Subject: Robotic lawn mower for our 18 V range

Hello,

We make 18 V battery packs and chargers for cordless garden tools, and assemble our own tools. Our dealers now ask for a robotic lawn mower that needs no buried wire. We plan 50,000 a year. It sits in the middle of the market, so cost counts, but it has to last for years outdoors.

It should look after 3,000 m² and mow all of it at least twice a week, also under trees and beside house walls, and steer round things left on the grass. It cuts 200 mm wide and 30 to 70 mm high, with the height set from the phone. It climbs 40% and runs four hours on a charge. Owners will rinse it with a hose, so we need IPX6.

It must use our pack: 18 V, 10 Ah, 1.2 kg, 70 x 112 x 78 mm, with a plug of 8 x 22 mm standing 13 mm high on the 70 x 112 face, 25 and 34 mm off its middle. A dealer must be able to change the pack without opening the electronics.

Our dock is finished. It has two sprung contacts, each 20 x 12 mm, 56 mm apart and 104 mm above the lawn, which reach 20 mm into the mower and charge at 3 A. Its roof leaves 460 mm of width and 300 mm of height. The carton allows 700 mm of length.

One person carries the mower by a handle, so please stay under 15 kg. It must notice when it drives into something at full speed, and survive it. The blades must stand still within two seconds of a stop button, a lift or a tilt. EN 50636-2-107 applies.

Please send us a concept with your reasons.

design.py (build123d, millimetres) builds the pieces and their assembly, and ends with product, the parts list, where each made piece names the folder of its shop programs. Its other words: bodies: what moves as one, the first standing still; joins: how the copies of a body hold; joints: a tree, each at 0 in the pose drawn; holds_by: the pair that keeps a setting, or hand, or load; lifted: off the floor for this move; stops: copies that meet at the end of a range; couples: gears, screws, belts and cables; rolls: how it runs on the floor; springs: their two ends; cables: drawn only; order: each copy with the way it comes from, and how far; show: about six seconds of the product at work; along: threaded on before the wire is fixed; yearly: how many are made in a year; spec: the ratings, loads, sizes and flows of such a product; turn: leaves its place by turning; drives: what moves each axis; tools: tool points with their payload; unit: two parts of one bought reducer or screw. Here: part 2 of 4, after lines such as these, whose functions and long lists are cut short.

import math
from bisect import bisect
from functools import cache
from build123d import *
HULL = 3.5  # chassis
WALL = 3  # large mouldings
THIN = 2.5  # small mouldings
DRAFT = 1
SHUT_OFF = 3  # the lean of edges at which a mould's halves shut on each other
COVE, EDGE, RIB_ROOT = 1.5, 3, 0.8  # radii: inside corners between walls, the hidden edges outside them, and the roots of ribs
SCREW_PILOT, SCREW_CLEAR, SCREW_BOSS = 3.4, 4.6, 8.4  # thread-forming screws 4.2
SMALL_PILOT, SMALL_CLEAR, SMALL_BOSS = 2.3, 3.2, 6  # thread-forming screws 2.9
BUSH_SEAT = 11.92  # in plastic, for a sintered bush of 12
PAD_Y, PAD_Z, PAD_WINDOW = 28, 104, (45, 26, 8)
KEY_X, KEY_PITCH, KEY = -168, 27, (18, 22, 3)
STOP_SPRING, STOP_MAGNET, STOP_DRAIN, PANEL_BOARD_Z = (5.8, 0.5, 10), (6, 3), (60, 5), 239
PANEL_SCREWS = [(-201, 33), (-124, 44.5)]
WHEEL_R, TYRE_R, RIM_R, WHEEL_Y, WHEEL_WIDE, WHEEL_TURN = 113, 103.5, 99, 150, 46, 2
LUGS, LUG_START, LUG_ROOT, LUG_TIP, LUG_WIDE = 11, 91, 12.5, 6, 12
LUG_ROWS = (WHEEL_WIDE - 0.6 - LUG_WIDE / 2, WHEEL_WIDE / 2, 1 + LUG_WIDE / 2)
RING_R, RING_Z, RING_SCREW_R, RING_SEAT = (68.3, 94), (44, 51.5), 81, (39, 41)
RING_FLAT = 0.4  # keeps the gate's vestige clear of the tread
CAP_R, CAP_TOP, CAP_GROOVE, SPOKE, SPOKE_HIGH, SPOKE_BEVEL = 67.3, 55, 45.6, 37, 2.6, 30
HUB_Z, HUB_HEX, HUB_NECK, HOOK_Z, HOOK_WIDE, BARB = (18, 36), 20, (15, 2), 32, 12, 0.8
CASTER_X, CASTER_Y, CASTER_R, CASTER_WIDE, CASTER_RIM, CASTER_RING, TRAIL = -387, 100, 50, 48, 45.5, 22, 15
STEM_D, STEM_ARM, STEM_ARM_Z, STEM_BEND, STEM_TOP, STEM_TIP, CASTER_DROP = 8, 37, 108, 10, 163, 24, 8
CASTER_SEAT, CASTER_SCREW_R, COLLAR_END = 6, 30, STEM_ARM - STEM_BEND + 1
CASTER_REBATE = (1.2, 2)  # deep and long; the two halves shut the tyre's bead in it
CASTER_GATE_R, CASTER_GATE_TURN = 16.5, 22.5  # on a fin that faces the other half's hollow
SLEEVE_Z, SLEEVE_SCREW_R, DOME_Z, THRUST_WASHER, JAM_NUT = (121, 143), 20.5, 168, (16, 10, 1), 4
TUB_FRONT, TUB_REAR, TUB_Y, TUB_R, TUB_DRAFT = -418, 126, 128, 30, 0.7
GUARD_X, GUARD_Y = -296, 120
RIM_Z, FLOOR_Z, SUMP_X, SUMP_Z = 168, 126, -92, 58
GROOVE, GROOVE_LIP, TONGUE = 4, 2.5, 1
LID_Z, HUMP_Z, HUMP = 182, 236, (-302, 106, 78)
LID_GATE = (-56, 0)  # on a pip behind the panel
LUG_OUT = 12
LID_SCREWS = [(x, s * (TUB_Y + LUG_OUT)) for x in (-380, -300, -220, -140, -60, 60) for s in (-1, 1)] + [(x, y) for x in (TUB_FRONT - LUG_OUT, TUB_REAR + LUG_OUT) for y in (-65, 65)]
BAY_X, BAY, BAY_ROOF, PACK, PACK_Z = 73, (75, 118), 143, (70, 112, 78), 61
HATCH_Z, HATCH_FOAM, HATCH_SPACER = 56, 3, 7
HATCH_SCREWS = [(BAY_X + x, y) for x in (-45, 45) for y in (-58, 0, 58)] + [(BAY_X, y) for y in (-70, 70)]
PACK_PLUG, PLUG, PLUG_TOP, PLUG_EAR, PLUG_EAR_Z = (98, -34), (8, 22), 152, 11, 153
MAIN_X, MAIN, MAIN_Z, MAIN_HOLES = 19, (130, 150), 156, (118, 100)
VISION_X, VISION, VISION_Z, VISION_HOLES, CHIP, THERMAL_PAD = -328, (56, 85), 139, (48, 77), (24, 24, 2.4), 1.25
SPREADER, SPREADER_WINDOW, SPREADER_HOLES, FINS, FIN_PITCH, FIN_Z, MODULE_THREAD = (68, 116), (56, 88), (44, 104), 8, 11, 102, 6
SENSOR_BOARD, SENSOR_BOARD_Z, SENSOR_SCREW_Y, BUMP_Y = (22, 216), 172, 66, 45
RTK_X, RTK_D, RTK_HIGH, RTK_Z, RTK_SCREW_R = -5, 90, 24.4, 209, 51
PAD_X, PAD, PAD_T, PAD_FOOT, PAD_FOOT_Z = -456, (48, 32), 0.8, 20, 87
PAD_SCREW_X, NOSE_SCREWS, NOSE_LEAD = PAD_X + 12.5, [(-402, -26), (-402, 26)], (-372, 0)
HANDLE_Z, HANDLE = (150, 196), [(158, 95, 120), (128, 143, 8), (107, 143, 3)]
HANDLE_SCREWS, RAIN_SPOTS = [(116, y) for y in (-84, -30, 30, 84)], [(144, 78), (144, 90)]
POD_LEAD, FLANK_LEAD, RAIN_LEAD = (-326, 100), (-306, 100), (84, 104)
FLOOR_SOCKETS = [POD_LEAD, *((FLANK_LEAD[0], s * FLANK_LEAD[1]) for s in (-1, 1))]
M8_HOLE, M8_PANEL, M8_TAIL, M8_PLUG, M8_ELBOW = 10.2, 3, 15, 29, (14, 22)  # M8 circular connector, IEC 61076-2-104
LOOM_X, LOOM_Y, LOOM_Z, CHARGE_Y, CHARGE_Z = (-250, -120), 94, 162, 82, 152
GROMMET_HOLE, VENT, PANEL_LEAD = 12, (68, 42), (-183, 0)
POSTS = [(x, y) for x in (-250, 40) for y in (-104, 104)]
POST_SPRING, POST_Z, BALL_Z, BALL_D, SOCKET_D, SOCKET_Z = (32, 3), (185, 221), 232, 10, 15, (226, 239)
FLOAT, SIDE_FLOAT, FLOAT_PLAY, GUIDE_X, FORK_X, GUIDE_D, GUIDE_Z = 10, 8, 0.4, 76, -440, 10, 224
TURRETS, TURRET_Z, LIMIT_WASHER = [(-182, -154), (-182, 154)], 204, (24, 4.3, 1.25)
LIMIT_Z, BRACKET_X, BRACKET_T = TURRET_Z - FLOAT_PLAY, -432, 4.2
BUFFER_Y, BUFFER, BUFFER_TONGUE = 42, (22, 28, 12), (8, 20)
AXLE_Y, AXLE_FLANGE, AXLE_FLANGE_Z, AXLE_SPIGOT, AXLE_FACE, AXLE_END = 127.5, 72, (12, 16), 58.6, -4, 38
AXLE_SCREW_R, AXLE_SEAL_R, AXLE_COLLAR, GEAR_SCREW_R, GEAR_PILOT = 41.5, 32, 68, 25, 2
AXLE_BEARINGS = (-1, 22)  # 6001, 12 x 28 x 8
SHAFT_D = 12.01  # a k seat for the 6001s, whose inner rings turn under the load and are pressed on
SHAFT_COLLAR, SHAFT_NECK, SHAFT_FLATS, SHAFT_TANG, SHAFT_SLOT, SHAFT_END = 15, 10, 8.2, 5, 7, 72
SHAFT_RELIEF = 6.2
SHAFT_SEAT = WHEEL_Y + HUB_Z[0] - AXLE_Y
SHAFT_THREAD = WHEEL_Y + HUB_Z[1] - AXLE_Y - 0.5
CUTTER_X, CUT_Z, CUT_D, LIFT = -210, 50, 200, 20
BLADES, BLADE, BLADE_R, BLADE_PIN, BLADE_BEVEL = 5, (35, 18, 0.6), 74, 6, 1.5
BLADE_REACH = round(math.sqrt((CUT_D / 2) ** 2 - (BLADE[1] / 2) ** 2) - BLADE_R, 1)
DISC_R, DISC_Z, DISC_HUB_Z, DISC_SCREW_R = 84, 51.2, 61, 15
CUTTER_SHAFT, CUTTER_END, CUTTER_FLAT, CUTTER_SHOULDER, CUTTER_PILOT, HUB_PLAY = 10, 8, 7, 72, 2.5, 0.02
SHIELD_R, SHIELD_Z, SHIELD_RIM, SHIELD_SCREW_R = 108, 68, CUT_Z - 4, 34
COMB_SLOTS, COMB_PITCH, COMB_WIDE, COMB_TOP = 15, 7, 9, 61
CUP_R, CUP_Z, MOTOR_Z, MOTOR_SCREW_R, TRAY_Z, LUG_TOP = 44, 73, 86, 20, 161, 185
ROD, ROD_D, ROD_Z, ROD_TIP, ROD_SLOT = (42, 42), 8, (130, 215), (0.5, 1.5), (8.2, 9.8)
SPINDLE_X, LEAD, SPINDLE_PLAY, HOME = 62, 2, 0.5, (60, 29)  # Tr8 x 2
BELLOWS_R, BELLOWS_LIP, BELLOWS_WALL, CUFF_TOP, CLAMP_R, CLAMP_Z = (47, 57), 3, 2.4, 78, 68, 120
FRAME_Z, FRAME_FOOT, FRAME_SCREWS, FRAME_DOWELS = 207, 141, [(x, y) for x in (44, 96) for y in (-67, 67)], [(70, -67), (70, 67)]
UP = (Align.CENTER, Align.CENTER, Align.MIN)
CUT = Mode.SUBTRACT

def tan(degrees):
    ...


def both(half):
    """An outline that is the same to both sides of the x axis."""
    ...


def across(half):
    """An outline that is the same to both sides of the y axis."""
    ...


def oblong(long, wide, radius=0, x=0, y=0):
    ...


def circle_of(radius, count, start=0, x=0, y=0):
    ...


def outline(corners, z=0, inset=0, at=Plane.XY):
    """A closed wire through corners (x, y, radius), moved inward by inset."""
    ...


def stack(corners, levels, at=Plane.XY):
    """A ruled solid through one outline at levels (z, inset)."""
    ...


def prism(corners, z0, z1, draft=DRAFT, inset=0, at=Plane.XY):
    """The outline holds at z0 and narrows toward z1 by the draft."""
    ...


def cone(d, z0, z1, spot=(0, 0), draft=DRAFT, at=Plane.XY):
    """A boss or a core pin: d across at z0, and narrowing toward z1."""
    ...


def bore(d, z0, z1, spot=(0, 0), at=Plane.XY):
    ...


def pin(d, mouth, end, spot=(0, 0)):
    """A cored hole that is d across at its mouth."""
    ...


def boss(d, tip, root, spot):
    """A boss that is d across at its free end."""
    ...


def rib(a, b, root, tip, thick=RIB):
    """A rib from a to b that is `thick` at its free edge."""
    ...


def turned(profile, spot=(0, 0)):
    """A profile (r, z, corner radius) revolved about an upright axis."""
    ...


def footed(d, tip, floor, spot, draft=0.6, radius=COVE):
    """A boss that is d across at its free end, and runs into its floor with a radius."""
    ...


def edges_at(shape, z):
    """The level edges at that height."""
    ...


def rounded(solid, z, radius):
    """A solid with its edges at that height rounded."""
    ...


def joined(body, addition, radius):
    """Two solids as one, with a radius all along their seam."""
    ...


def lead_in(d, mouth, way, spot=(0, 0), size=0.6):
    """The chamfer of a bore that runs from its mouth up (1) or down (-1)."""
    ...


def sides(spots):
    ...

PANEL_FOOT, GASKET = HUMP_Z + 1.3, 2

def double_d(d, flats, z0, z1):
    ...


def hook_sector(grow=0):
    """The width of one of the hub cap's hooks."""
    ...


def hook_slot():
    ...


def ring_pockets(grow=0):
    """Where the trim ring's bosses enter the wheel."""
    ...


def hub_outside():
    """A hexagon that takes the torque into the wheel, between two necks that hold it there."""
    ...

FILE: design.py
def make_wheel():
    face, hub = RING_Z[0], HUB_Z[1]
    with BuildPart() as wheel:
        add(turned([(0, HUB_Z[0]), (14, HUB_Z[0]), (14.3, hub - WALL, COVE), (61, hub - WALL, COVE + WALL), (66, face - WALL, COVE), (RIM_R - 3.4, face - WALL, COVE), (RIM_R - 2.6, 0), (RIM_R + 0.4, 0), (RIM_R - 0.4, face, EDGE), (64.2, face), (59.2, hub, COVE), (0, hub)]))
        ribs = [rib(a, b, face - 1, HUB_Z[0] + 2, 2) for a, b in zip(circle_of(13, 8, 22.5), circle_of(RIM_R - 2, 8, 22.5))]
        room = turned([(0, 0), (RIM_R, 0), (RIM_R, face - 1), (65, face - 1), (60, hub - 1), (0, hub - 1)])
        add([r & room for r in ribs])
        fillet(wheel.edges(Select.NEW).filter_by(lambda edge: edge.center().Z > HUB_Z[0] + 3), RIB_ROOT)
        add(hub_outside(), mode=CUT)
        add([boss(10.4, RING_SEAT[0], face - 1, spot) for spot in circle_of(RING_SCREW_R, 4, 45)])
        add(ring_pockets(), mode=CUT)
        with Locations((0, 0, RING_SEAT[1])):
            with PolarLocations(RING_SCREW_R, 4, 45):
                Hole(SMALL_CLEAR / 2, WALL)
        with PolarLocations(0, 4):  # the hub cap's hooks catch under these walls
            add(turned([(CAP_R + 0.2, HOOK_Z), (CAP_R + 2, HOOK_Z), (CAP_R + 2.6, face - 1), (CAP_R + 0.2, face - 1)]) & hook_sector(-0.1))
            add(hook_slot(), mode=CUT)
    return wheel.part


def make_tread():
    """Three rows of lugs, each a third of a pitch behind the last."""
    face = RING_Z[0]
    with BuildPart() as tread:
        add(turned([(RIM_R + 0.4, 0), (TYRE_R - 0.23, 0), (TYRE_R, WHEEL_WIDE / 2), (TYRE_R - 0.23, WHEEL_WIDE), (RING_R[1] + 0.3, WHEEL_WIDE), (RING_R[1] + 0.2, face), (RIM_R - 0.4, face, EDGE)]))
        for row, middle in enumerate(LUG_ROWS):
            flanks = stack(both([(WHEEL_R, LUG_TIP / 2), (TYRE_R - 1.5, LUG_ROOT / 2)]), [(middle - LUG_WIDE / 2, 0.1), (middle, 0), (middle + LUG_WIDE / 2, 0.1)])
            ends = prism(oblong(20, LUG_WIDE, 0, 0, middle), TYRE_R - 2, WHEEL_R + 1, 7, at=Plane.YZ)
            with PolarLocations(0, LUGS, LUG_START - row * 120 / LUGS):
                add(flanks & ends)
    return tread.part


def make_trim_ring():
    (inner, outer), (low, top) = RING_R, RING_Z
    with BuildPart() as ring:
        add(turned([(inner, low), (inner + 2, low), (inner + 2.2, top - 4), (inner + 4, top - 2), (outer - 4.6, top - 2.6), (outer - 2.2, top - 4.6), (outer - 2, low), (outer, low), (outer - 0.1, top - 3.8), (outer - 4, top - 0.6, 1.5), (inner + 3, top, 1.5), (inner + 0.1, top - 3)]))
        add([boss(SMALL_BOSS, RING_SEAT[1], top - 1.5, spot) for spot in circle_of(RING_SCREW_R, 4, 45)])
        add([pin(SMALL_PILOT, RING_SEAT[1], top - 1.8, spot) for spot in circle_of(RING_SCREW_R, 4, 45)], mode=CUT)
        add(prism(oblong(10, 40, 0, outer - RING_FLAT + 5), low, top, -DRAFT), mode=CUT)
    return ring.part


def cap_body(inset):
    """The hub cap: a round boss, a ring groove, a falling face and four raised spokes with bevelled flanks and ends."""
    foot = RING_Z[0] - inset
    face = lambda up, rim: [(rim, foot), (rim - 0.1, 46.2 + up - inset), (40 - inset * 0.2, 51 + up - inset, 3), (30, CAP_GROOVE + up - inset)]
    plain = turned([(0, foot), *face(0, CAP_R - inset), (28.4 - inset, CAP_GROOVE - inset), (24.5 - inset * 0.8, CAP_TOP - inset, 1.2), (0, CAP_TOP - inset)])
    end = [(CAP_R - inset - 0.6, foot), (CAP_R - inset - 0.7, 46 - inset), (CAP_R - inset * 0.6 - 3.4, 46.8 + SPOKE_HIGH - inset)]
    raised = turned([(26 - inset, foot), *end, *face(SPOKE_HIGH, 0)[2:], (26 - inset, CAP_GROOVE + SPOKE_HIGH - inset)])
    root, tip, far = SPOKE / 2 + 1.2, SPOKE / 2 - 1.4, CAP_R + 10
    arms = across([(tip, -far), (root, -root), (far, -tip), (far, tip), (root, root), (tip, far)])
    cross = stack(arms, [(z, inset + (z - 50) * tan(SPOKE_BEVEL)) for z in (foot - 1, CAP_TOP)])
    return plain.fuse(raised & cross)


BARB_Z = HOOK_Z - BARB + 0.2


def make_hub_cap():
    """Its four barbs slope back at 45 degrees, so that it can be prised off to reach the wheel nut."""
    foot = RING_Z[0]
    hook = [(CAP_R - 2, foot), (CAP_R - 1.6, BARB_Z - 3), (CAP_R - 0.4, BARB_Z - 3), (CAP_R + BARB, BARB_Z - 0.6), (CAP_R + BARB, BARB_Z), (CAP_R + 0.1, BARB_Z + BARB - 0.1), (CAP_R - 0.03, foot)]
    with BuildPart() as cap:
        add(cap_body(0))
        fillet(edges_at(cap, CAP_GROOVE + SPOKE_HIGH).sort_by(SortBy.LENGTH)[-1], 1)
        add(cap_body(2), mode=CUT)
        with PolarLocations(0, 4):
            add(turned(hook) & hook_sector())
    return cap.part


def make_caster_half():
    """Two of these make a wheel; z runs outward from its middle. Collar and nut hold each bearing on its shoulder, however its seat grips."""
    side, seat, (deep, shoulder) = CASTER_WIDE / 2, CASTER_SEAT, CASTER_REBATE
    rebate = [(CASTER_RIM - deep - 0.05, 0), (CASTER_RIM - deep, shoulder), (CASTER_RIM, shoulder)]
    with BuildPart() as half:
        add(turned([*rebate, (CASTER_RIM - 0.24, side - 1.5, 4), (30, side), (CASTER_RING + 0.9, side), (CASTER_RING + 0.5, side - 0.5), (CASTER_RING - 0.5, side - 0.5), (CASTER_RING - 0.9, side), (11.3, side), (10.99, seat + 7), (10.92, seat), (9, seat), (8.9, 0), (13.4, 0), (13.9, side - THIN), (30, side - THIN), (CASTER_RIM - 2.9, side - 4, 1.5), (CASTER_RIM - THIN, 0)]))
        add([boss(SMALL_BOSS + 0.4, 0, side - 2, spot) for spot in circle_of(CASTER_SCREW_R, 2)] + [boss(10, 0, side - 2, spot) for spot in circle_of(CASTER_SCREW_R, 2, 90)])
        add([rib(a, b, side - 2.4, 1, 1.6) for a, b in zip(circle_of(13, 4, 45), circle_of(CASTER_RIM - 2.2, 4, 45))])
        add(Rot(0, 0, CASTER_GATE_TURN) * rib((13, 0), (CASTER_GATE_R + 1.5, 0), side - 2.4, 0, 2))
        add([hole for spot in circle_of(CASTER_SCREW_R, 2) for hole in (pin(SMALL_PILOT, 0, 12, spot), cone(3.6, side, 14, spot))], mode=CUT)
        add([cone(6.2, THIN, side + 1, spot, -0.6) for spot in circle_of(CASTER_SCREW_R, 2, 90)] + [bore(SMALL_CLEAR, 0, THIN, spot) for spot in circle_of(CASTER_SCREW_R, 2, 90)], mode=CUT)
    return half.part


def make_caster_tyre():
    """Stretched onto the rim; a bead inside it lies in the rebates of both halves, and keeps it from walking off."""
    edge, grip, (deep, shoulder) = 20, CASTER_RIM - 0.6, CASTER_REBATE
    bead = [(grip, shoulder), (grip - deep, shoulder), (grip - deep - 0.05, 0), (grip - deep, -shoulder), (grip, -shoulder)]
    with BuildPart() as tyre:
        with BuildSketch(Plane.XZ):
            with BuildLine():
                Spline((CASTER_RIM + 0.6, -edge), (CASTER_R - 1.6, -15), (CASTER_R, 0), (CASTER_R - 1.6, 15), (CASTER_RIM + 0.6, edge))
                Polyline((CASTER_RIM + 0.6, edge), (grip - 0.2, edge), *bead, (grip - 0.2, -edge), (CASTER_RIM + 0.6, -edge))
            make_face()
        revolve(axis=Axis.Z)
    return tyre.part


def stem_corners():
    """The bent rod: axle, arm beside the wheel, bridge over it, and the stem on the swivel axis."""
    return [(TRAIL, -STEM_TIP, CASTER_R), (TRAIL, STEM_ARM, CASTER_R), (0, STEM_ARM, STEM_ARM_Z), (0, 0, STEM_ARM_Z), (0, 0, STEM_TOP)]


def make_caster_stem():
    corners = [Vector(c) for c in stem_corners()]
    with BuildPart() as stem:
        with BuildLine() as path:
            start = corners[0]
            for a, b, c in zip(corners, corners[1:], corners[2:]):
                u, v = (b - a).normalized(), (c - b).normalized()
                Line(start, b - u * STEM_BEND)
                TangentArc(b - u * STEM_BEND, start := b + v * STEM_BEND, tangent=u)
            Line(start, corners[-1])
        with BuildSketch(Plane(corners[0], z_dir=(0, 1, 0))):
            Circle(STEM_D / 2)
        sweep(path=path.wire())
    return stem.part


def make_caster_sleeve():
    """Holds the stem's two bushes, and is screwed into a closed dome of the tub."""
    (low, top), seat = SLEEVE_Z, BUSH_SEAT / 2
    with BuildPart() as sleeve:
        add(turned([(seat, low), (9.6, low), (9.7, FLOOR_Z - WALL), (9.9, FLOOR_Z), (9.6, top), (seat, top), (seat, top - 6), (5.6, top - 6), (5.8, low + 6), (seat, low + 6)]))
        add(prism([(x, y, 6) for x, y in circle_of(SLEEVE_SCREW_R + 12, 3)], FLOOR_Z, FLOOR_Z - WALL) - bore(16, low, top))
        with Locations((0, 0, FLOOR_Z)):
            with PolarLocations(SLEEVE_SCREW_R, 3):
                Hole(SCREW_CLEAR / 2, WALL)
    return sleeve.part


STEM_NUT_Z, STEM_CAP_TOP = SLEEVE_Z[1] + 2 + CASTER_DROP, DOME_Z - THRUST_WASHER[2]
STEM_CAP_D, STEM_CAP_Z, STEM_MAGNET_SEAT = 15, STEM_NUT_Z + JAM_NUT, (10.1, 3.4)


def make_stem_cap():
    """Locked on the stem by a thin nut. It turns on a washer in the dome's roof, greased for life, and drops with its magnet
    when the nose is lifted. The washer is austenitic, so that the magnet doesn't cling to it.
    """
    with BuildPart() as cap:
        add(bore(STEM_CAP_D, STEM_CAP_Z, STEM_CAP_TOP))
        chamfer(cap.edges().filter_by(GeomType.CIRCLE), 0.5)
        with Locations((0, 0, STEM_CAP_TOP)):
            CounterBoreHole(STEM_D / 2, STEM_MAGNET_SEAT[0] / 2, STEM_MAGNET_SEAT[1])
    return cap.part


def make_tube(outer, inner, long):
    with BuildPart() as tube:
        with BuildSketch():
            Circle(outer / 2)
            Circle(inner / 2, mode=CUT)
        extrude(amount=long)
    return tube.part


# ---------------------------------------------------------------- chassis
TUB = oblong(TUB_REAR - TUB_FRONT, 2 * TUB_Y, TUB_R, (TUB_FRONT + TUB_REAR) / 2)
FLOOR_TOP, SUMP_TOP, GROOVE_Z, LID_UNDER, HUMP_UNDER = FLOOR_Z + HULL, SUMP_Z + HULL, RIM_Z - GROOVE, LID_Z - HULL, HUMP_Z - HULL
CASTERS = [(CASTER_X, s * CASTER_Y) for s in (-1, 1)]
RODS = [(CUTTER_X + ROD[0], s * ROD[1]) for s in (-1, 1)]
SPINDLE = (CUTTER_X + SPINDLE_X, 0)
CLAMP_SCREWS = circle_of(CLAMP_R, 6, 30, CUTTER_X)
SLEEVE_SCREWS = [spot for x, y in CASTERS for spot in circle_of(SLEEVE_SCREW_R, 3, 0, x, y)]
MAIN_SCREWS = [spot[:2] for spot in oblong(*MAIN_HOLES, 0, MAIN_X)]
SPREADER_Z, SPREADER_SCREWS = FLOOR_TOP + 1.3, [spot[:2] for spot in oblong(*SPREADER_HOLES, 0, VISION_X)]
VISION_SCREWS = [spot[:2] for spot in oblong(*VISION_HOLES, 0, VISION_X)]
SENSOR_SCREWS = [(CASTER_X, s * SENSOR_SCREW_Y) for s in (-1, 1)]
FRAME_FEET = [(CUTTER_X + x, y) for x, y in FRAME_SCREWS]
RTK_SCREWS = circle_of(RTK_SCREW_R, 4, 45, RTK_X)
PLUG_SCREWS = circle_of(PLUG_EAR, 2, 0, *PACK_PLUG)


def axle_planes():
    """Where the axle housings meet the tub's walls: left, right; z runs outward."""
    return [Plane((0, s * AXLE_Y, WHEEL_R), (1, 0, 0), (0, s, 0)) for s in (-1, 1)]


def axle_bosses():
    """Each collar carries an axle housing on four blind bosses, so that the screws go in from outside and no hole but the port passes the wall."""
    top = AXLE_FLANGE_Z[0]
    spots = circle_of(AXLE_SCREW_R, 4, 45)
    parts = [*(boss(SCREW_BOSS + 1, top, -2, spot) for spot in spots), *(rib(a, b, -2, top - 0.5, 3) for a, b in zip(circle_of(AXLE_SEAL_R, 4, 45), spots))]
    return [part.moved(place.location) for place in axle_planes() for part in parts]


def edge_radius(inset):
    """Of the chassis' edges outside, and of its corners a wall further in."""
    return EDGE + (COVE - EDGE) * inset / HULL


@cache
def tub_body(inset):
    """A shallow nose over casters and disc, and a deep sump for drives and pack."""
    lean = lambda z: (z, inset + (GROOVE_Z - WALL - z) * tan(TUB_DRAFT))
    side = [(TUB_FRONT - 20, 200), (TUB_FRONT - 20, FLOOR_Z), (SUMP_X, FLOOR_Z, 6), (SUMP_X + 4, SUMP_Z, 12), (TUB_REAR + 20, SUMP_Z), (TUB_REAR + 20, 200)]
    body = stack(TUB, [lean(50), lean(RIM_Z + inset)]) & prism(side, -150, 150, 0, inset, Plane.XZ)
    return body.fillet(edge_radius(inset), edges_at(body, SUMP_Z + inset).sort_by(Axis.X)[-1:])


def lug_outline(x, y):
    """An ear for a lid screw, reaching back to the rim."""
    return oblong(12, 14, 5.5, x, y - math.copysign(1, y)) if abs(y) > TUB_Y else oblong(14, 12, 5.5, x - math.copysign(1, x), y)


def axle_ports():
    top = AXLE_FLANGE_Z[0]
    holes = [pin(AXLE_SPIGOT + 0.4, top, -8), lead_in(AXLE_SPIGOT + 0.4, top, -1), *(pin(SCREW_PILOT, top, -0.6, spot) for spot in circle_of(AXLE_SCREW_R, 4, 45))]
    return [hole.moved(place.location) for place in axle_planes() for hole in holes]


def loom_forks():
    """Slotted ribs into which the long leads are pressed."""
    slots = [(-LOOM_Y, LOOM_Z, 4.2), (LOOM_Y, LOOM_Z, 4.2), (CHARGE_Y, CHARGE_Z, 5.4)]
    notches = [prism(oblong(400, wide, 0, CUTTER_X, y), z - 2.2, RIM_Z, -0.6) for y, z, wide in slots]
    return [rib((x, a), (x, b), FLOOR_Z + 1, LOOM_Z + 4) - notches for x in LOOM_X for a, b in ((-LOOM_Y - 6, -LOOM_Y + 8), (CHARGE_Y - 6, LOOM_Y + 6))]

def make_tub():
    bay, under_groove = oblong(*BAY, 6, BAY_X), GROOVE_Z - WALL
    towers = [(x, y, SUMP_Z, MAIN_Z) for x, y in MAIN_SCREWS if x < MAIN_X] + [(x, y, FLOOR_Z, SENSOR_BOARD_Z) for x, y in SENSOR_SCREWS]
    blind = [(spot, FLOOR_Z, 13.5) for spot in CLAMP_SCREWS + SLEEVE_SCREWS + NOSE_SCREWS] + [(spot, SUMP_Z, 15) for spot in HATCH_SCREWS]
    posts = [(spot, BAY_ROOF + WALL, PLUG_EAR_Z) for spot in PLUG_SCREWS] + [(spot, BAY_ROOF + WALL, MAIN_Z) for spot in MAIN_SCREWS if spot[0] > MAIN_X]
    with BuildPart() as tub:
        add(tub_body(0))
        add(prism(TUB, under_groove, RIM_Z, DRAFT, -GROOVE - GROOVE_LIP))
        fillet(edges_at(tub, under_groove).sort_by(Axis.X)[1], COVE)
        add([boss(AXLE_COLLAR, AXLE_FLANGE_Z[0], -2, (0, 0)).moved(place.location) for place in axle_planes()])
        fillet(tub.edges(Select.NEW), COVE)
        add([prism([(GUARD_X, FLOOR_Z + 1), (GUARD_X + 14, SUMP_Z + 4, 12), (SUMP_X + 14, SUMP_Z + 4), (SUMP_X + 14, FLOOR_Z + 1)], -150, 150, 0, at=Plane.XZ) & rib((GUARD_X - 5, y), (SUMP_X + 20, y), FLOOR_Z + 1, SUMP_Z, 2.4) for y in (-GUARD_Y, GUARD_Y)])  # keep feet and fingers from the blades
        fillet(tub.edges(Select.NEW).filter_by(lambda edge: edge.length > 30), COVE)
        add(axle_bosses())
        add([prism(lug_outline(*spot), under_groove, RIM_Z) for spot in LID_SCREWS] + [boss(SCREW_BOSS, RIM_Z - 16, under_groove, spot) for spot in LID_SCREWS])
        add(tub_body(HULL), mode=CUT)
        add(prism(TUB, GROOVE_Z, RIM_Z, -DRAFT, -GROOVE) - prism(TUB, GROOVE_Z, RIM_Z), mode=CUT)
        # pack bay, caster domes, the collar round the cutter, and the seats of the lift
        add(rounded(prism(bay, SUMP_Z + 1, BAY_ROOF + WALL, 0.6, -WALL - 0.9), BAY_ROOF + WALL, EDGE))
        fillet(tub.edges(Select.NEW), COVE)
        add([rounded(cone(26.6, FLOOR_Z + 1, DOME_Z + WALL, spot), DOME_Z + WALL, EDGE) for spot in CASTERS] + [cone(2 * CUP_R + 13, FLOOR_Z + 1, FLOOR_Z + 10, (CUTTER_X, 0))])
        fillet(tub.edges(Select.NEW), COVE)
        add([footed(13.4, TRAY_Z - LIFT - 2, FLOOR_TOP, spot, radius=RIB_ROOT) for spot in RODS] + [boss(14, FLOOR_TOP + 3, FLOOR_Z + 1, SPINDLE)])
        # bosses
        add([footed(SCREW_BOSS, z + high, z + HULL, spot, radius=RIB_ROOT) for spot, z, high in blind] + [footed(SCREW_BOSS, FRAME_FOOT, FLOOR_TOP, spot, radius=RIB_ROOT) for spot in FRAME_FEET])
        add([turned([(0, FLOOR_Z + 1), (4.3, FLOOR_Z + 1), (4.1, FRAME_FOOT), (2, FRAME_FOOT), (1.97, FRAME_FOOT + 3.4), (1.2, FRAME_FOOT + 4.6), (0, FRAME_FOOT + 4.6)], (CUTTER_X + x, y)) for x, y in FRAME_DOWELS])
        add([part for spot in SPREADER_SCREWS for part in (boss(SCREW_BOSS, FLOOR_Z - 8.5, FLOOR_Z + 1, spot), cone(HATCH_SPACER, FLOOR_TOP, SPREADER_Z, spot))])
        add([boss(SMALL_BOSS, top, z - 1, spot) for spot, z, top in posts])
        add([part for x, y, z, top in towers for part in (footed(11.2, top - 9.5, z + HULL, (x, y)), turned([(0, top - 9.5), (5.6, top - 9.5), (3.1, top - 9), (3, top), (0, top)], (x, y)))])
        # ribs across the floors
        add([rib((x, -TUB_Y + 2.4), (x, TUB_Y - 2.4), FLOOR_Z + 1, FLOOR_TOP + 7) for x in (-290, -104)] + [rib((-290, y), (-104, y), FLOOR_Z + 1, FLOOR_TOP + 7) for y in (-88, 88)])
        add([rib((x, -TUB_Y + 3), (x, TUB_Y - 3), SUMP_Z + 1, SUMP_TOP + 9) for x in (-62, 0)])
        add([rib(a, b, FLOOR_Z + 1, FLOOR_TOP + 5) for a, b in zip(circle_of(CUP_R + 5, 6, 0, CUTTER_X)[1:], circle_of(79, 6, 0, CUTTER_X)[1:])])
        add([rib((x, s * (TUB_Y - 2.6)), (x, s * (TUB_Y - 10)), z + 1, GROOVE_Z - 6) for x, z in [*((x, FLOOR_Z) for x in (-340, -260, -180)), (-62, SUMP_Z), (60, SUMP_Z)] for s in (-1, 1)])
        add(loom_forks())
        pack_ribs = [rib((BAY_X + x, -BAY[1]), (BAY_X + x, BAY[1]), BAY_ROOF, PACK_Z + 9) for x in (-20, 20)] + [rib((BAY_X - BAY[0], y), (BAY_X + BAY[0], y), BAY_ROOF, PACK_Z + 9) for y in (-32, 32)]
        holes = [rounded(prism(bay, SUMP_Z, BAY_ROOF, 0.6, -0.9), BAY_ROOF, COVE) - pack_ribs, prism(oblong(*PACK[:2], 3, BAY_X), BAY_ROOF, SUMP_Z, -0.6, -0.1), prism(oblong(PLUG[0] + 2, PLUG[1] + 2, 2, *PACK_PLUG), BAY_ROOF, BAY_ROOF + WALL, 0), cone(2 * CUP_R + 7, FLOOR_Z + 10, FLOOR_Z, (CUTTER_X, 0), -DRAFT)]
        holes += [hole for spot in CASTERS for hole in (rounded(cone(20.2, FLOOR_Z, DOME_Z - 0.6, spot, 0.6), DOME_Z - 0.6, RIB_ROOT), bore(THRUST_WASHER[0] + 0.1, DOME_Z - 1, DOME_Z, spot))]
        holes += [hole for spot in RODS for hole in (bore(ROD_D + 0.1, ROD_Z[0], TRAY_Z, spot), lead_in(ROD_D + 0.1, TRAY_Z - LIFT - 2, -1, spot))] + [bore(9, FLOOR_TOP - 0.5, FLOOR_TOP + 3, SPINDLE)]
        holes += [prism(oblong(*SPREADER_WINDOW, 3, VISION_X), FLOOR_TOP, FLOOR_Z, -DRAFT), *(pin(SCREW_PILOT, SPREADER_Z, FLOOR_Z - 6, spot) for spot in SPREADER_SCREWS), *(bore(M8_HOLE, FLOOR_Z, FLOOR_TOP, spot) for spot in FLOOR_SOCKETS)]
        holes += [pin(SCREW_PILOT, z, z + high - 2, spot) for spot, z, high in blind] + [pin(SCREW_PILOT, FRAME_FOOT, FLOOR_TOP - 0.5, spot) for spot in FRAME_FEET]
        holes += [pin(SCREW_PILOT, RIM_Z, RIM_Z - 14, spot) for spot in LID_SCREWS] + [pin(SMALL_PILOT, top, z - 0.5, spot) for spot, z, top in posts]
        holes += [cone(4.6, FLOOR_Z, FRAME_FOOT - THIN, (CUTTER_X + x, y)) for x, y in FRAME_DOWELS]
        holes += [cone(6.6, top - 12, z, (x, y), -0.6) for x, y, z, top in towers] + [pin(SMALL_PILOT, top, top - 9.5, (x, y)) for x, y, z, top in towers]
        add(holes + [bore(GROMMET_HOLE, FLOOR_Z, FLOOR_TOP, NOSE_LEAD), *axle_ports()], mode=CUT)
    return tub.part


def make_lid_seal():
    """A cord that the lid's narrow tongue squeezes by a quarter, with 0.9 N a millimetre."""
    with BuildPart() as seal:
        with BuildSketch():
            add(Face(outline(TUB, inset=0.6 - GROOVE)))
            add(Face(outline(TUB, inset=-0.6)), mode=CUT)
        extrude(amount=GROOVE)
    return seal.part


POST_PLUG = POST_SPRING[0] / 2 - POST_SPRING[1] + 0.15  # the spring's end coils are twisted onto it, and grip
POST_SEAT = POST_SPRING[0] / 2 + 1
HUMP_FOOT = oblong(HUMP[1] - HUMP[0], 2 * HUMP[2], 20, (HUMP[0] + HUMP[1]) / 2)


@cache
def lid_body(inset):
    """A low tray with a hump over the lift, the boards and the antenna."""
    side = [(HUMP[0] + 1, LID_Z - 14), (HUMP[0] + 2, LID_Z + 14, 10), (HUMP[0] + 46, HUMP_Z, 16), (HUMP[1] + 9, HUMP_Z), (HUMP[1] + 9, LID_Z - 14)]
    hump = prism(HUMP_FOOT, LID_Z - 8, HUMP_Z + 1, 3, inset) & prism([(x + 3 * (x < 0), z, *r) for x, z, *r in side], -100, 100, 0, inset, Plane.XZ)
    hump = hump.fillet(edge_radius(inset), edges_at(hump, HUMP_Z - inset).sort_by(Axis.X)[-1:])
    return joined(rounded(prism(TUB, RIM_Z - inset, LID_Z - inset, 2, inset), LID_Z - inset, edge_radius(inset)), hump, COVE + inset)


def guide_slot(grow):
    """The closed slot in which the shell's rear pin slides and turns."""
    return prism(oblong(GUIDE_D + 2 * FLOAT + 0.4, GUIDE_D + 0.4, GUIDE_D / 2, GUIDE_X), GUIDE_Z - FLOAT_PLAY - grow, HUMP_Z - grow / 3, -0.6, -grow)


def turret(spot, grow):
    """The room in which a washer of the body floats; grown, the tower round it."""
    room = oblong(LIMIT_WASHER[0] + 2 * FLOAT + 5.4, LIMIT_WASHER[0] + SIDE_FLOAT + 1, 12, *spot)
    top = TURRET_Z + grow * WALL / THIN
    return rounded(prism(room, top, RIM_Z, -DRAFT, -grow), top, RIB_ROOT + grow / 2)


def lid_ear(x, y):
    """An ear for a lid screw, with a gusset to each side of the head."""
    way = (0, math.copysign(1, y)) if abs(y) > TUB_Y else (math.copysign(1, x), 0)
    place, top = Plane((x, y, 0), (*way, 0), (0, 0, 1)), RIM_Z + WALL
    slope = prism([(-LUG_OUT - 2, RIM_Z), (-LUG_OUT - 2, LID_Z - 0.5), (-LUG_OUT + 3, LID_Z - 0.5), (4, top + 0.5), (4, RIM_Z)], -20, 20, 0, at=Plane.XZ)
    parts = [prism(oblong(14, 16, 2, -1), RIM_Z, top), *(rib((-LUG_OUT - 2, v), (5, v), RIM_Z + 1, LID_Z, 2) & slope for v in (-6, 6))]
    return [part.moved(place.location) for part in parts]


def nose_bracket():
    """A fork that limits the body's float to the sides, and a tongue for each buffer."""
    long, wide = BUFFER_TONGUE
    plates = [both([(TUB_FRONT + 2, BUFFER_Y + 17), (BRACKET_X, BUFFER_Y + 17)]), both([(BRACKET_X + 2, 27.5), (FORK_X - FLOAT, 21, 3)]), *(oblong(long + 2, wide, 1, BRACKET_X + 1 - long / 2, s * BUFFER_Y) for s in (-1, 1))]
    gap = prism(oblong(40, GUIDE_D + 2 * SIDE_FLOAT + 0.4, GUIDE_D / 2, FORK_X + FLOAT + GUIDE_D / 2 + 0.3 - 20), RIM_Z, RIM_Z + BRACKET_T, -DRAFT)
    return [prism(plate, RIM_Z, RIM_Z + BRACKET_T) - gap for plate in plates]


def make_lid():
    with BuildPart() as lid:
        add(lid_body(0))
        add(prism(TUB, RIM_Z, RIM_Z + WALL, DRAFT, -GROOVE - GROOVE_LIP))
        fillet(lid.edges(Select.NEW).filter_by(lambda edge: edge.center().Z > RIM_Z + 1), COVE)
        add([part for spot in LID_SCREWS for part in lid_ear(*spot)])
        add(prism(TUB, RIM_Z, RIM_Z - TONGUE, 15, 1.2 - GROOVE) - prism(TUB, RIM_Z, RIM_Z - TONGUE, -15, -1.2))
        add([turned([(0, LID_Z - 1), (POST_SEAT + 0.1, LID_Z - 1), (POST_SEAT, POST_Z[0]), (POST_PLUG, POST_Z[0]), (POST_PLUG - 0.1, POST_Z[0] + 5), (POST_PLUG - 1, POST_Z[0] + 6), (0, POST_Z[0] + 6)], spot) for spot in POSTS])
        add([boss(7, PANEL_BOARD_Z, HUMP_Z - 1, spot) for spot in sides(PANEL_SCREWS)] + [boss(4, PANEL_BOARD_Z, HUMP_Z - 1, spot) for spot in ((KEY_X, 0), LID_GATE)])
        add(nose_bracket())
        for x, y in TURRETS:  # the body is held down here, so that the mower may be lifted by it
            s = math.copysign(1, y)
            add([turret((x, y), THIN), prism(oblong(50, 18, 0, x, s * (TUB_Y + 7)), RIM_Z, RIM_Z + WALL), rib((x, s * (TUB_Y - 14)), (x, s * (TUB_Y + 9)), RIM_Z + 1, LID_Z + 14, THIN)])
        add(lid_body(HULL), mode=CUT)
        add(guide_slot(THIN))
        fillet(lid.edges(Select.NEW), COVE)
        add([footed(SMALL_BOSS, RTK_Z, HUMP_UNDER, spot, radius=RIB_ROOT) for spot in RTK_SCREWS] + [footed(SCREW_BOSS - 0.4, LID_Z - 13, LID_UNDER, spot, radius=RIB_ROOT) for spot in HANDLE_SCREWS])
        add([rib((x, -HUMP[2] + 4.6), (x, HUMP[2] - 4.6), HUMP_Z - 1, HUMP_Z - 9) for x in (-240, -75, 56)] + [rib((x, -TUB_Y + 2), (x, TUB_Y - 2), LID_Z - 1, LID_Z - 8) for x in (-366, -316)])
        add([rib((x, s * (HUMP[2] - 1)), (x, s * (TUB_Y - 2)), LID_Z - 1, LID_Z - 9) for x in (-230, TURRETS[0][0], -130, 20) for s in (-1, 1)])
        holes = [guide_slot(0)] + [hole for spot in POSTS for hole in (cone(2 * POST_SEAT - 6, LID_UNDER, LID_Z, spot), cone(2 * POST_PLUG - 5, LID_Z, POST_Z[0] + 3.5, spot))] + [pin(SMALL_PILOT, RTK_Z, HUMP_UNDER, spot) for spot in RTK_SCREWS]
        holes += [pin(SCREW_PILOT, LID_Z, LID_Z - 11, spot) for spot in HANDLE_SCREWS] + [bore(SCREW_CLEAR, RIM_Z, RIM_Z + WALL, spot) for spot in LID_SCREWS]
        holes += [bore(SMALL_CLEAR, HUMP_UNDER, PANEL_BOARD_Z, spot) for spot in sides(PANEL_SCREWS)] + [prism(oblong(14, 30, 3, *PANEL_LEAD), HUMP_UNDER, HUMP_Z, -DRAFT)]
        holes += [hole for spot in TURRETS for hole in (turret(spot, 0), prism(oblong(SCREW_BOSS + 2 * FLOAT + 5.4, SCREW_BOSS + SIDE_FLOAT + 1, SCREW_BOSS / 2, *spot), TURRET_Z, TURRET_Z + WALL, -DRAFT))]
        add(holes + [bore(M8_HOLE, LID_UNDER, LID_Z, RAIN_LEAD), cone(18, LID_UNDER, LID_Z - M8_PANEL, RAIN_LEAD, 10), bore(8, HUMP_UNDER, HUMP_Z, VENT)], mode=CUT)
    return lid.part


def make_bump_buffer():
    """Meets the shell's nose after 6 of the float; the two take 2 J over the last 4. Its rear face lies on x = 0."""
    long, wide, high = BUFFER
    with BuildPart() as buffer:
        add(stack(oblong(wide, high, 2), [(0, 0), (1.5 - long, 0.3), (-long, 1.5)], Plane.YZ))
        add(prism(oblong(BUFFER_TONGUE[1] - 0.4, BRACKET_T - 0.3), 0, -BUFFER_TONGUE[0], 0.6, at=Plane.YZ), mode=CUT)
    return buffer.part


HATCH = oblong(BAY[0] + 29, BAY[1] + 36, 10, BAY_X)


def make_hatch():
    with BuildPart() as hatch:
        add(prism(HATCH, HATCH_Z, HATCH_Z - WALL, 2))
        add([rib((BAY_X + x, -54), (BAY_X + x, 54), HATCH_Z, PACK_Z) for x in (-26, 0, 26)] + [rib((BAY_X - 33, y), (BAY_X + 33, y), HATCH_Z, PACK_Z) for y in (-44, 0, 44)])
        add([cone(HATCH_SPACER, HATCH_Z, SUMP_Z, spot) for spot in HATCH_SCREWS])  # stop the gasket's squeeze at a third
        with Locations([(x, y, SUMP_Z) for x, y in HATCH_SCREWS]):
            Hole(SCREW_CLEAR / 2, SUMP_Z - HATCH_Z + WALL)
    return hatch.part


def make_hatch_gasket():
    """Closed-cell EPDM foam."""
    with BuildPart() as gasket:
        with BuildSketch():
            add(Face(outline(HATCH, inset=0.4)))
            add(Face(outline(oblong(*BAY, 6, BAY_X), inset=-0.9)), mode=CUT)
            with Locations(HATCH_SCREWS):
                Circle(HATCH_SPACER / 2 - 0.15, mode=CUT)  # tight on the spacers, so that it stays on the hatch
        extrude(amount=HATCH_FOAM)
    return gasket.part


def make_pack():
    """Twenty 18650 cells, five across and four high, cased with their protection board; its plug stands on top."""
    with BuildPart() as pack:
        with BuildSketch(Plane.YZ):
            with Locations((0, PACK[2] / 2)):
                RectangleRounded(PACK[1], PACK[2], 9.5)
            with Locations([(y, z) for y in (-28.5, -9.5, 9.5, 28.5) for z in (-1.4, PACK[2] + 1.4)]):
                Circle(2.6, mode=CUT)
        extrude(amount=PACK[0] / 2, both=True)
        top = PLUG_TOP - PACK_Z
        add(stack(oblong(*PLUG, 1.5, PACK_PLUG[0] - BAY_X, PACK_PLUG[1]), [(PACK[2] - 2, 0), (top - 1, 0), (top, 1)]))
    return pack.part


def make_bay_socket():
    """The pack plugs itself in as it is pushed into its bay, and comes out through the hatch alone."""
    roof = BAY_ROOF + WALL
    with BuildPart() as socket:
        add(prism(oblong(PLUG[0] + 4, PLUG[1] + 6, 2), roof, PLUG_TOP + 8, 0))
        add(prism(oblong(2 * PLUG_EAR + 5.6, 8, 2), PLUG_EAR_Z, PLUG_EAR_Z + THIN, 0))
        add(stack(oblong(*PLUG, 1.5), [(roof, -0.8), (roof + 1, 0), (PLUG_TOP + 1, 0)]), mode=CUT)
        add([bore(SMALL_CLEAR, PLUG_EAR_Z, PLUG_EAR_Z + THIN, spot) for spot in circle_of(PLUG_EAR, 2)], mode=CUT)
    return socket.part


def make_pack_pad():
    with BuildPart() as pad:
        with BuildSketch():
            RectangleRounded(40, 96, 4)
        extrude(amount=BAY_ROOF - PACK_Z - PACK[2] + 2)
    return pad.part


def handle_body(inset):
    low, top = HANDLE_Z
    return stack(both(HANDLE), [(low - inset, inset), (top - 4 - inset * 0.4, inset + 0.8), (top - inset, 4.8 + inset * 0.4)])


def handle_reliefs():
    """Room for the lid's tail, and a notch for the rain leads."""
    low, shoulder = HANDLE_Z[0] - 1, RIM_Z + 7
    tail = across([(TUB_Y + 9 + (shoulder - low) * tan(SHUT_OFF), low), (TUB_Y + 9, shoulder), (TUB_Y + 1, LID_Z + 0.5)])
    reach = prism(oblong(80, 400, 0, TUB_REAR + 9 - 40), LID_Z + 1, low - 1, -SHUT_OFF)
    return [prism(tail, 70, TUB_REAR + 20, 0, at=Plane.YZ) & reach, prism(oblong(14, 8, 0, 106, 104), LID_Z, HANDLE_Z[1] - 5, SHUT_OFF)]


def make_handle():
    """A grip that overhangs the chassis' tail, open from below; the rain electrodes and their leads lie beside the grip, behind a rib."""
    low, top = HANDLE_Z
    with BuildPart() as handle:
        add(handle_body(0))
        add(handle_body(WALL), mode=CUT)
        add([cone(13.4, LID_Z, top - 1, spot, -DRAFT) & handle_body(0.8) for spot in HANDLE_SCREWS] + [boss(7, top - 9, top - 1, spot) for spot in RAIN_SPOTS])
        add([rib((109, y), (156.5 - 0.9 * (abs(y) > 60), y), top - 1, LID_Z + 0.5) & handle_body(1) for y in (-57, -17, 17, 57)])
        add(handle_reliefs()[0] - [cone(13.4, LID_Z, top, spot, -DRAFT) for spot in HANDLE_SCREWS], mode=CUT)
        add([cone(8.8, LID_Z + WALL, top, spot, -DRAFT) for spot in HANDLE_SCREWS] + [bore(SCREW_CLEAR, LID_Z, LID_Z + WALL, spot) for spot in HANDLE_SCREWS], mode=CUT)
        add([bore(3, top - 9, top, spot) for spot in RAIN_SPOTS] + handle_reliefs()[1:], mode=CUT)
    return handle.part


ELECTRODE = [(0, -13), (1.2, -13), (1.54, -12.4), (1.54, 0), (2.7, 0), (2.7, 1.1), (2.1, 1.6), (0, 1.6)]


def make_rain_electrode():
    """Knurled where the handle grips it; once it is pressed in, its lead is resistance-welded to the tip and sealed in a glue-lined sleeve."""
    with BuildPart() as electrode:
        with BuildSketch(Plane.XZ):
            Polygon(*ELECTRODE, align=None)
        revolve(axis=Axis.Z)
    return electrode.part


PAD_BOX = oblong(22, 2 * PAD_Y + PAD[0] + 6, 3, PAD_X + PAD_T + 11.1)


def make_pad_carrier():
    """Hangs under the tub's nose and holds the charging pads behind the skirt's windows."""
    floor, under, back = PAD_FOOT_Z + PAD_T, FLOOR_Z - WALL, PAD_BOX[0][0]
    plate = both([(NOSE_SCREWS[0][0] + 9, 36, 7), (PAD_X + 29.5, 36, 8), (PAD_X + 25.5, 57, 2), (PAD_X + PAD_T + 0.1, 57, 3)])
    with BuildPart() as carrier:
        add(prism(PAD_BOX, under, floor, 0.6))
        add(prism(plate, under, FLOOR_Z))
        add([prism([(PAD_X + 21.5, under), (PAD_X + 21.5, under - 22), (-410, under - 2), (-410, under)], -60, 60, 0, at=Plane.XZ) & rib((PAD_X, y), (-400, y), under, under - 23) for y in (-16, 16)])
        fillet(carrier.edges().filter_by(lambda edge: 14 < abs(edge.center().Y) < 18 and edge.length > 15 and (edge.center().Z > under - 0.01 or edge.center().X < back)), RIB_ROOT)
        add(prism([(back - 1, under + 1), (back + 2, under + 1), (back + 2, under + 0.05), (back - 0.05, under + 0.05, COVE), (back - 0.08, under - 2), (back - 1, under - 2)], -51, 51, 0, at=Plane.XZ))
        add(rounded(prism([(x, y, THIN + 2) for x, y, _ in PAD_BOX], FLOOR_Z, floor + THIN, 0.6, THIN), floor + THIN, THIN / 2), mode=CUT)
        add(prism(oblong(12, 9.4, 2, PAD_X + 20.7), floor, FLOOR_Z, -0.6), mode=CUT)  # a drain
        add([footed(SMALL_BOSS, floor + 11, floor + THIN, (PAD_SCREW_X, s * PAD_Y), radius=RIB_ROOT) for s in (-1, 1)])
        add([pin(SMALL_PILOT, floor, floor + 9, (PAD_SCREW_X, s * PAD_Y)) for s in (-1, 1)] + [bore(SCREW_CLEAR, under, FLOOR_Z, spot) for spot in NOSE_SCREWS], mode=CUT)
    return carrier.part


def make_charging_pad():
    """An angle of plated brass; its foot is screwed under the carrier, with the lead's ring terminal."""
    top, heel = PAD_FOOT_Z + PAD[1], PAD_X + PAD_FOOT
    with BuildPart() as pad:
        with BuildSketch(Plane.XZ):
            add(Face(outline([(PAD_X, top), (PAD_X, PAD_FOOT_Z, 2 * PAD_T), (heel, PAD_FOOT_Z), (heel, PAD_FOOT_Z + PAD_T), (PAD_X + PAD_T, PAD_FOOT_Z + PAD_T, PAD_T), (PAD_X + PAD_T, top)])))
        extrude(amount=PAD[0] / 2, both=True)
        with Locations((PAD_SCREW_X, 0, PAD_FOOT_Z + PAD_T)):
            Hole(SMALL_CLEAR / 2, PAD_T)
    return pad.part


def spreader_casting():
    top, seat = SPREADER_Z + WALL, VISION_Z - CHIP[2] - 0.8 * THERMAL_PAD
    with BuildPart() as casting:
        add(prism(oblong(*SPREADER, 5), SPREADER_Z, top, 2))
        add([cone(7, z, tip, spot, 2) for spot in oblong(*VISION_HOLES) for z, tip in ((top, VISION_Z), (SPREADER_Z, FLOOR_Z + 1))] + [prism(oblong(29, 29, 2), top, seat + 1.4, 3)])
        add(prism(oblong(CHIP[0] + 0.2, CHIP[1] + 0.2), seat, seat + 1.4, -3), mode=CUT)  # frames the thermal pad
        add([prism(oblong(SPREADER_WINDOW[0] - 2, 3.8, 0, 0, (k - (FINS - 1) / 2) * FIN_PITCH), SPREADER_Z, FIN_Z, 2) for k in range(FINS)])
        add([cone(SCREW_CLEAR, SPREADER_Z, top, spot, -2) for spot in oblong(*SPREADER_HOLES)], mode=CUT)
    return casting.part


def make_spreader():
    """Carries the vision module, and shuts a window in the tub's floor. Its fins, 0.027 m2, hang outside in the disc's draught: 8 W warm it by 30 K."""
    with BuildPart() as spreader:
        add(spreader_casting())
        add([Pos(0, 0, VISION_Z) * turned([(0, 0), (1.5, 0), (1.5, -MODULE_THREAD), (1.25, -MODULE_THREAD), (1.25, -MODULE_THREAD - 2), (0, -MODULE_THREAD - 2.75)], spot[:2]) for spot in oblong(*VISION_HOLES)], mode=CUT)
    return spreader.part


def make_spreader_gasket():
    """Closed-cell EPDM foam, squeezed by 35% down to the tub's spacers."""
    with BuildPart() as gasket:
        with BuildSketch():
            RectangleRounded(*SPREADER, 5)
            RectangleRounded(*SPREADER_WINDOW, 3, mode=CUT)
            with GridLocations(*SPREADER_HOLES, 2, 2):
                Circle(HATCH_SPACER / 2 - 0.15, mode=CUT)
        extrude(amount=GASKET)
    return gasket.part


# ---------------------------------------------------------------- posts of the floating body
def make_ball_head():
    """Plugs the top of a post's spring; z = 0 is the spring's end."""
    plug, ball = POST_PLUG, BALL_Z - POST_Z[1]
    neck, hollow = (3.2, 2.7), (plug - 2.2, -0.2)
    with BuildPart() as head:
        with BuildSketch(Plane.XZ) as section:
            with BuildLine():
                Polyline((3.2, ball - 3.84), neck, (POST_SEAT - 0.1, 2.2), (POST_SEAT, 0.1), (plug, 0), (plug - 0.1, -5), (plug - 1, -6), (plug - 2, -6), hollow, (1.6, -0.2), (1.4, ball + 2), (0, ball + 2), (0, ball + BALL_D / 2))
                RadiusArc((0, ball + BALL_D / 2), (3.2, ball - 3.84), BALL_D / 2, short_sagitta=True)
            make_face()
            fillet(section.vertices().filter_by(lambda corner: min(math.dist((corner.X, corner.Y), spot) for spot in (neck, hollow)) < 0.01), 1)
        revolve(axis=Axis.Z)
    return head.part


def make_post_socket():
    """A rubber cup that the ball snaps into; z = 0 is the ball's centre."""
    low, top = (z - BALL_Z for z in SOCKET_Z)
    with BuildPart() as socket:
        add(turned([(0, top), (SOCKET_D / 2 - 0.8, top), (SOCKET_D / 2, top - 0.8), (SOCKET_D / 2, low), (5.6, low), (4.3, low + 2.6), (4.3, 0), (0, 0)]))
        Sphere(BALL_D / 2, mode=CUT)
    return socket.part


def bellows_wall(inner, outer, low, high, folds, wall):
    """The two faces of a bellows' folds, from low to high."""
    zigzag = [((inner, outer - wall)[k % 2], low + (high - low) * k / (2 * folds)) for k in range(2 * folds + 1)]
    return [(r, z) for r, z in zigzag], [(r + wall, z) for r, z in zigzag]


def make_post_boot():
    """Covers a post's spring, and grips the seats at both its ends."""
    long, grip, wall = POST_Z[1] - POST_Z[0], POST_SEAT - 0.5, 1.6
    inside, outside = bellows_wall(grip, grip + 4, 1, long - 1, 4, wall)
    with BuildPart() as boot:
        add(turned([(grip, LID_Z - POST_Z[0]), *inside, (grip, long + 2.2), (grip + wall, long + 2.2), *outside[::-1], (grip + wall, LID_Z - POST_Z[0])]))
    return boot.part


# ---------------------------------------------------------------- wheel drives
AXLE_BORE = 28.01  # H7 for a 6001: the outer rings slide in, and a wave washer holds them against the shoulder


def axle_casting():
    """The housing as cast, with 0.6 of stock in its bores."""
    (low, top), spigot, seat = AXLE_FLANGE_Z, AXLE_SPIGOT / 2, AXLE_BEARINGS[1] + 8
    pocket = [(spigot - 3, top), (spigot - 3.6, 0.5, 1), (18, 0.5, 1.5)]
    groove = [(AXLE_SEAL_R - 1.5, low), (AXLE_SEAL_R - 1.35, low + 1.5), (AXLE_SEAL_R + 1.35, low + 1.5), (AXLE_SEAL_R + 1.5, low)]
    with BuildPart() as casting:
        add(turned([(13.6, AXLE_FACE), (spigot - 1, AXLE_FACE), (spigot - 0.5, AXLE_FACE + 0.5), (spigot, low), (spigot, top), *pocket, (17.2, seat + 2, 1.5), (14.6, seat + 2.6), (14.4, AXLE_END), (10.4, AXLE_END), (10.2, seat - 0.5), (13, seat - 0.5)]))
        add(prism(oblong(AXLE_FLANGE, AXLE_FLANGE, 9), low, top, 2) - bore(AXLE_SPIGOT - 2, low, top))
        add([turned(groove), *(cone(SCREW_CLEAR, top, low, spot, -2) for spot in circle_of(AXLE_SCREW_R, 4, 45))], mode=CUT)
        add([cone(7.4, 0, 9, spot, 2) for spot in circle_of(GEAR_SCREW_R - 0.4, 4)])
        with PolarLocations(0, 4, 45):
            add(prism(oblong(11.4, 3, 0, 22), 0, top - 1, 2))
    return casting.part


def make_axle_housing():
    seat = AXLE_BEARINGS[1] + 8
    with BuildPart() as housing:
        add(axle_casting())
        add(turned([(0, AXLE_FACE), (14.5, AXLE_FACE), (AXLE_BORE / 2, AXLE_FACE + 0.5), (AXLE_BORE / 2, seat), (11, seat), (11, AXLE_END), (0, AXLE_END)]), mode=CUT)
        add([Pos(0, 0, AXLE_FACE) * turned([(0, 0), (2, 0), (2, 8), (1.65, 8), (1.65, 10), (0, 11)], spot) for spot in circle_of(GEAR_SCREW_R, 4)], mode=CUT)
    return housing.part


def shaft_profile():
    """The wheel shaft's outside, (r, z) from its slotted end to its thread."""
    r, collar, neck, (near, far) = SHAFT_D / 2, SHAFT_COLLAR / 2, SHAFT_NECK / 2, AXLE_BEARINGS
    return [(r - 0.5, near), (r, near + 0.5), (r, near + 8), (collar, near + 8), (collar, far), (r, far), (r, SHAFT_SEAT - 0.5), (r - 0.2, SHAFT_SEAT), (neck, SHAFT_SEAT), (neck, SHAFT_THREAD - 1), (neck - 0.6, SHAFT_THREAD), (SHAFT_RELIEF / 2, SHAFT_THREAD), (SHAFT_RELIEF / 2, SHAFT_THREAD + 2), (4, SHAFT_THREAD + 2), (4, SHAFT_END - 0.8), (3.2, SHAFT_END)]


def make_wheel_shaft():
    near = AXLE_BEARINGS[0]
    with BuildPart() as shaft:
        with BuildSketch(Plane.XZ):
            Polygon((0, near), *shaft_profile(), (0, SHAFT_END), align=None)
        revolve(axis=Axis.Z)
        with Locations([(s * (SHAFT_FLATS / 2 + 5), 0, SHAFT_SEAT) for s in (-1, 1)]):
            Box(10, 20, SHAFT_END, align=UP, mode=CUT)  # the flats that drive the wheel
        with Locations((0, 0, near)):
            Box(SHAFT_TANG + 0.1, 20, SHAFT_SLOT, align=UP, mode=CUT)  # for the gearmotor's tang
    return shaft.part


def make_drive_motor():
    """Brushless motor with a three-stage planetary reducer, 42 across, flange with four holes and a pilot of 28."""
    face = AXLE_FACE
    with BuildPart() as motor:
        add(turned([(4.1, face - 12), (4.1, face + 1.5), (10, face + 1.5), (10, face + GEAR_PILOT), (13.96, face + GEAR_PILOT), (13.96, face), (28.6, face), (28.6, face - 4), (21, face - 4), (21, face - 48), (20.4, face - 48), (20.4, face - 49), (21, face - 49), (21, face - 101, 2), (9, face - 101), (9, face - 104), (0, face - 104), (0, face - 12)]))
        add([bore(4.4, face - 4, face, spot) for spot in circle_of(GEAR_SCREW_R, 4)], mode=CUT)
    return motor.part


def make_drive_output():
    with BuildPart() as output:
        add([bore(8, AXLE_FACE - 11.8, AXLE_BEARINGS[0] - 0.3), double_d(8, SHAFT_TANG, AXLE_BEARINGS[0] - 0.3, AXLE_BEARINGS[0] + SHAFT_SLOT - 0.5)])
    return output.part


# ---------------------------------------------------------------- cutter and lift, about the cutter's axis
def d_hole(d, flat, z0, z1, spot=(0, 0)):
    """A round with one flat toward +x, `flat` across."""
    return bore(d, z0, z1, spot) & prism(oblong(flat + 2, 2 * d, 0, spot[0] + (flat - d) / 2 - 1, spot[1]), z0, z1, 0)


def blade_blank():
    with BuildPart() as blank:
        with BuildSketch():
            with Locations((BLADE_REACH - BLADE[0] / 2, 0)):
                RectangleRounded(*BLADE[:2], 1)
            Circle(BLADE_PIN / 2 + 0.15, mode=CUT)
        extrude(amount=BLADE[2])
    return blank.part


def make_blade():
    """Ground along both long edges, as the disc turns either way; the pivot is the origin."""
    edge, t = BLADE[1] / 2, BLADE[2]
    with BuildPart() as blade:
        add(blade_blank())
        add(prism(across([(edge, 0), (edge - BLADE_BEVEL, t)]), -BLADE[0], BLADE[0], 0, at=Plane.YZ), mode=Mode.INTERSECT)
    return blade.part

SHOULDER, BLADE_THREAD, BLADE_SLOT = round(DISC_Z - CUT_Z, 1), 6, (1.2, 1.3)
BLADE_SCREW_HEAD = [(0, -2.6), (3.6, -2.6), (4.6, -1.8), (4.6, 0), (BLADE_PIN / 2, 0), (BLADE_PIN / 2, SHOULDER)]


def make_blade_screw():
    """A slotted shoulder screw, M4; the blade lies on its head at z = 0."""
    tip = SHOULDER + BLADE_THREAD
    with BuildPart() as screw:
        with BuildSketch(Plane.XZ):
            Polygon(*BLADE_SCREW_HEAD, (1.5, SHOULDER), (1.5, SHOULDER + 1), (2, SHOULDER + 1), (2, tip), (0, tip), align=None)
        revolve(axis=Axis.Z)
        with Locations((0, 0, BLADE_SCREW_HEAD[0][1])):
            Box(12, *BLADE_SLOT, align=UP, mode=CUT)
    return screw.part


def make_disc():
    top, hub = DISC_Z + WALL, DISC_HUB_Z
    with BuildPart() as disc:
        add(turned([(7.05, hub - WALL), (24, hub - WALL), (42, DISC_Z), (DISC_R, DISC_Z), (DISC_R - 0.1, top + 2), (DISC_R - 2.2, top + 2), (DISC_R - 2.4, top), (42.6, top), (24.6, hub), (7.05, hub)]))
        add([boss(9.6, DISC_Z + 8.5, top - 1, spot) for spot in circle_of(BLADE_R, BLADES)])
        add([rib(a, b, top - 1, top + 3) for a, b in zip(circle_of(40, BLADES), circle_of(BLADE_R - 4, BLADES))])
        add([bore(5, DISC_Z, DISC_Z + 8.5, spot) for spot in circle_of(BLADE_R, BLADES)], mode=CUT)
        with Locations((0, 0, hub)):
            with PolarLocations(DISC_SCREW_R, 3, 60):
                Hole(2.25, WALL)
    return disc.part


def hub_casting():
    """As cast, with stock for drill and broach in its bore."""
    low = DISC_HUB_Z - WALL
    with BuildPart() as casting:
        add(turned([(0, low), (6.9, low), (7, DISC_HUB_Z), (22, DISC_HUB_Z), (21.8, DISC_HUB_Z + 5), (8.2, DISC_HUB_Z + 5, 0.8), (8, CUTTER_SHOULDER), (0, CUTTER_SHOULDER)]))
        add(cone(CUTTER_FLAT - 0.5, low, CUTTER_SHOULDER, ((CUTTER_FLAT - CUTTER_END) / 2, 0), 2), mode=CUT)
    return casting.part


def make_disc_hub():
    """Its D bore takes the torque; a screw in the shaft's end draws it up against the shoulder."""
    with BuildPart() as hub:
        add(hub_casting())
        add(d_hole(CUTTER_END + HUB_PLAY, CUTTER_FLAT + HUB_PLAY, CUT_Z, CUP_Z), mode=CUT)
        add([bore(4, DISC_HUB_Z, CUP_Z, spot) for spot in circle_of(DISC_SCREW_R, 3, 60)], mode=CUT)
    return hub.part


def comb_slots():
    """Let the grass in upright at the front, and are too narrow for a finger."""
    slot = prism(across([(COMB_WIDE / 2, SHIELD_RIM - 1), (COMB_WIDE / 2 - (COMB_TOP - SHIELD_RIM + 1) * tan(SHUT_OFF), COMB_TOP, 3)]), -SHIELD_R - 30, -SHIELD_R + 8, 0, at=Plane.YZ)
    return [Rot(0, 0, COMB_PITCH * (k - (COMB_SLOTS - 1) / 2)) * slot for k in range(COMB_SLOTS)]


def make_shield():
    """Covers the blades from above and from the side, to 4 below their plane. Its ring squeezes the bellows' cuff onto the cup."""
    top, cuff, high = SHIELD_Z + THIN, CUP_R + BELLOWS_WALL, CUFF_TOP - 1
    ring = [(cuff + 2.5, top), (cuff + 2.4, high), (cuff + 0.8, high), (cuff + 0.08, high - 1), (cuff, top)]
    with BuildPart() as shield:
        add(turned([(25.5, SHIELD_Z), (62, SHIELD_Z), (SHIELD_R - 2.8, SHIELD_Z - 5, 2), (SHIELD_R - THIN, SHIELD_RIM), (SHIELD_R, SHIELD_RIM), (SHIELD_R - 0.3, top - 5.2, 4.5), (62.2, top), *ring, (25.5, top)]))
        add([boss(SCREW_BOSS, CUP_Z, top - 1, spot) for spot in circle_of(SHIELD_SCREW_R, 4)])
        add([bore(SCREW_CLEAR, SHIELD_Z, CUP_Z, spot) for spot in circle_of(SHIELD_SCREW_R, 4)] + comb_slots(), mode=CUT)
    return shield.part


TRAY = both([(SPINDLE_X + 15, 16, 9), (ROD[0] + 13, 52.4, 11), (-49, 52.4, 46)])


def rod_slot():
    """Lets the second rod lie where it will across the cup; narrowest along a short land at the tray."""
    slot = oblong(*ROD_SLOT, ROD_SLOT[0] / 2 - 0.1, *ROD)
    return stack(slot, [(TRAY_Z, -0.8), (TRAY_Z + 1.2, -0.05), (TRAY_Z + 6, 0), (TRAY_Z + 8, -1.4), (LUG_TOP, -1.6)])
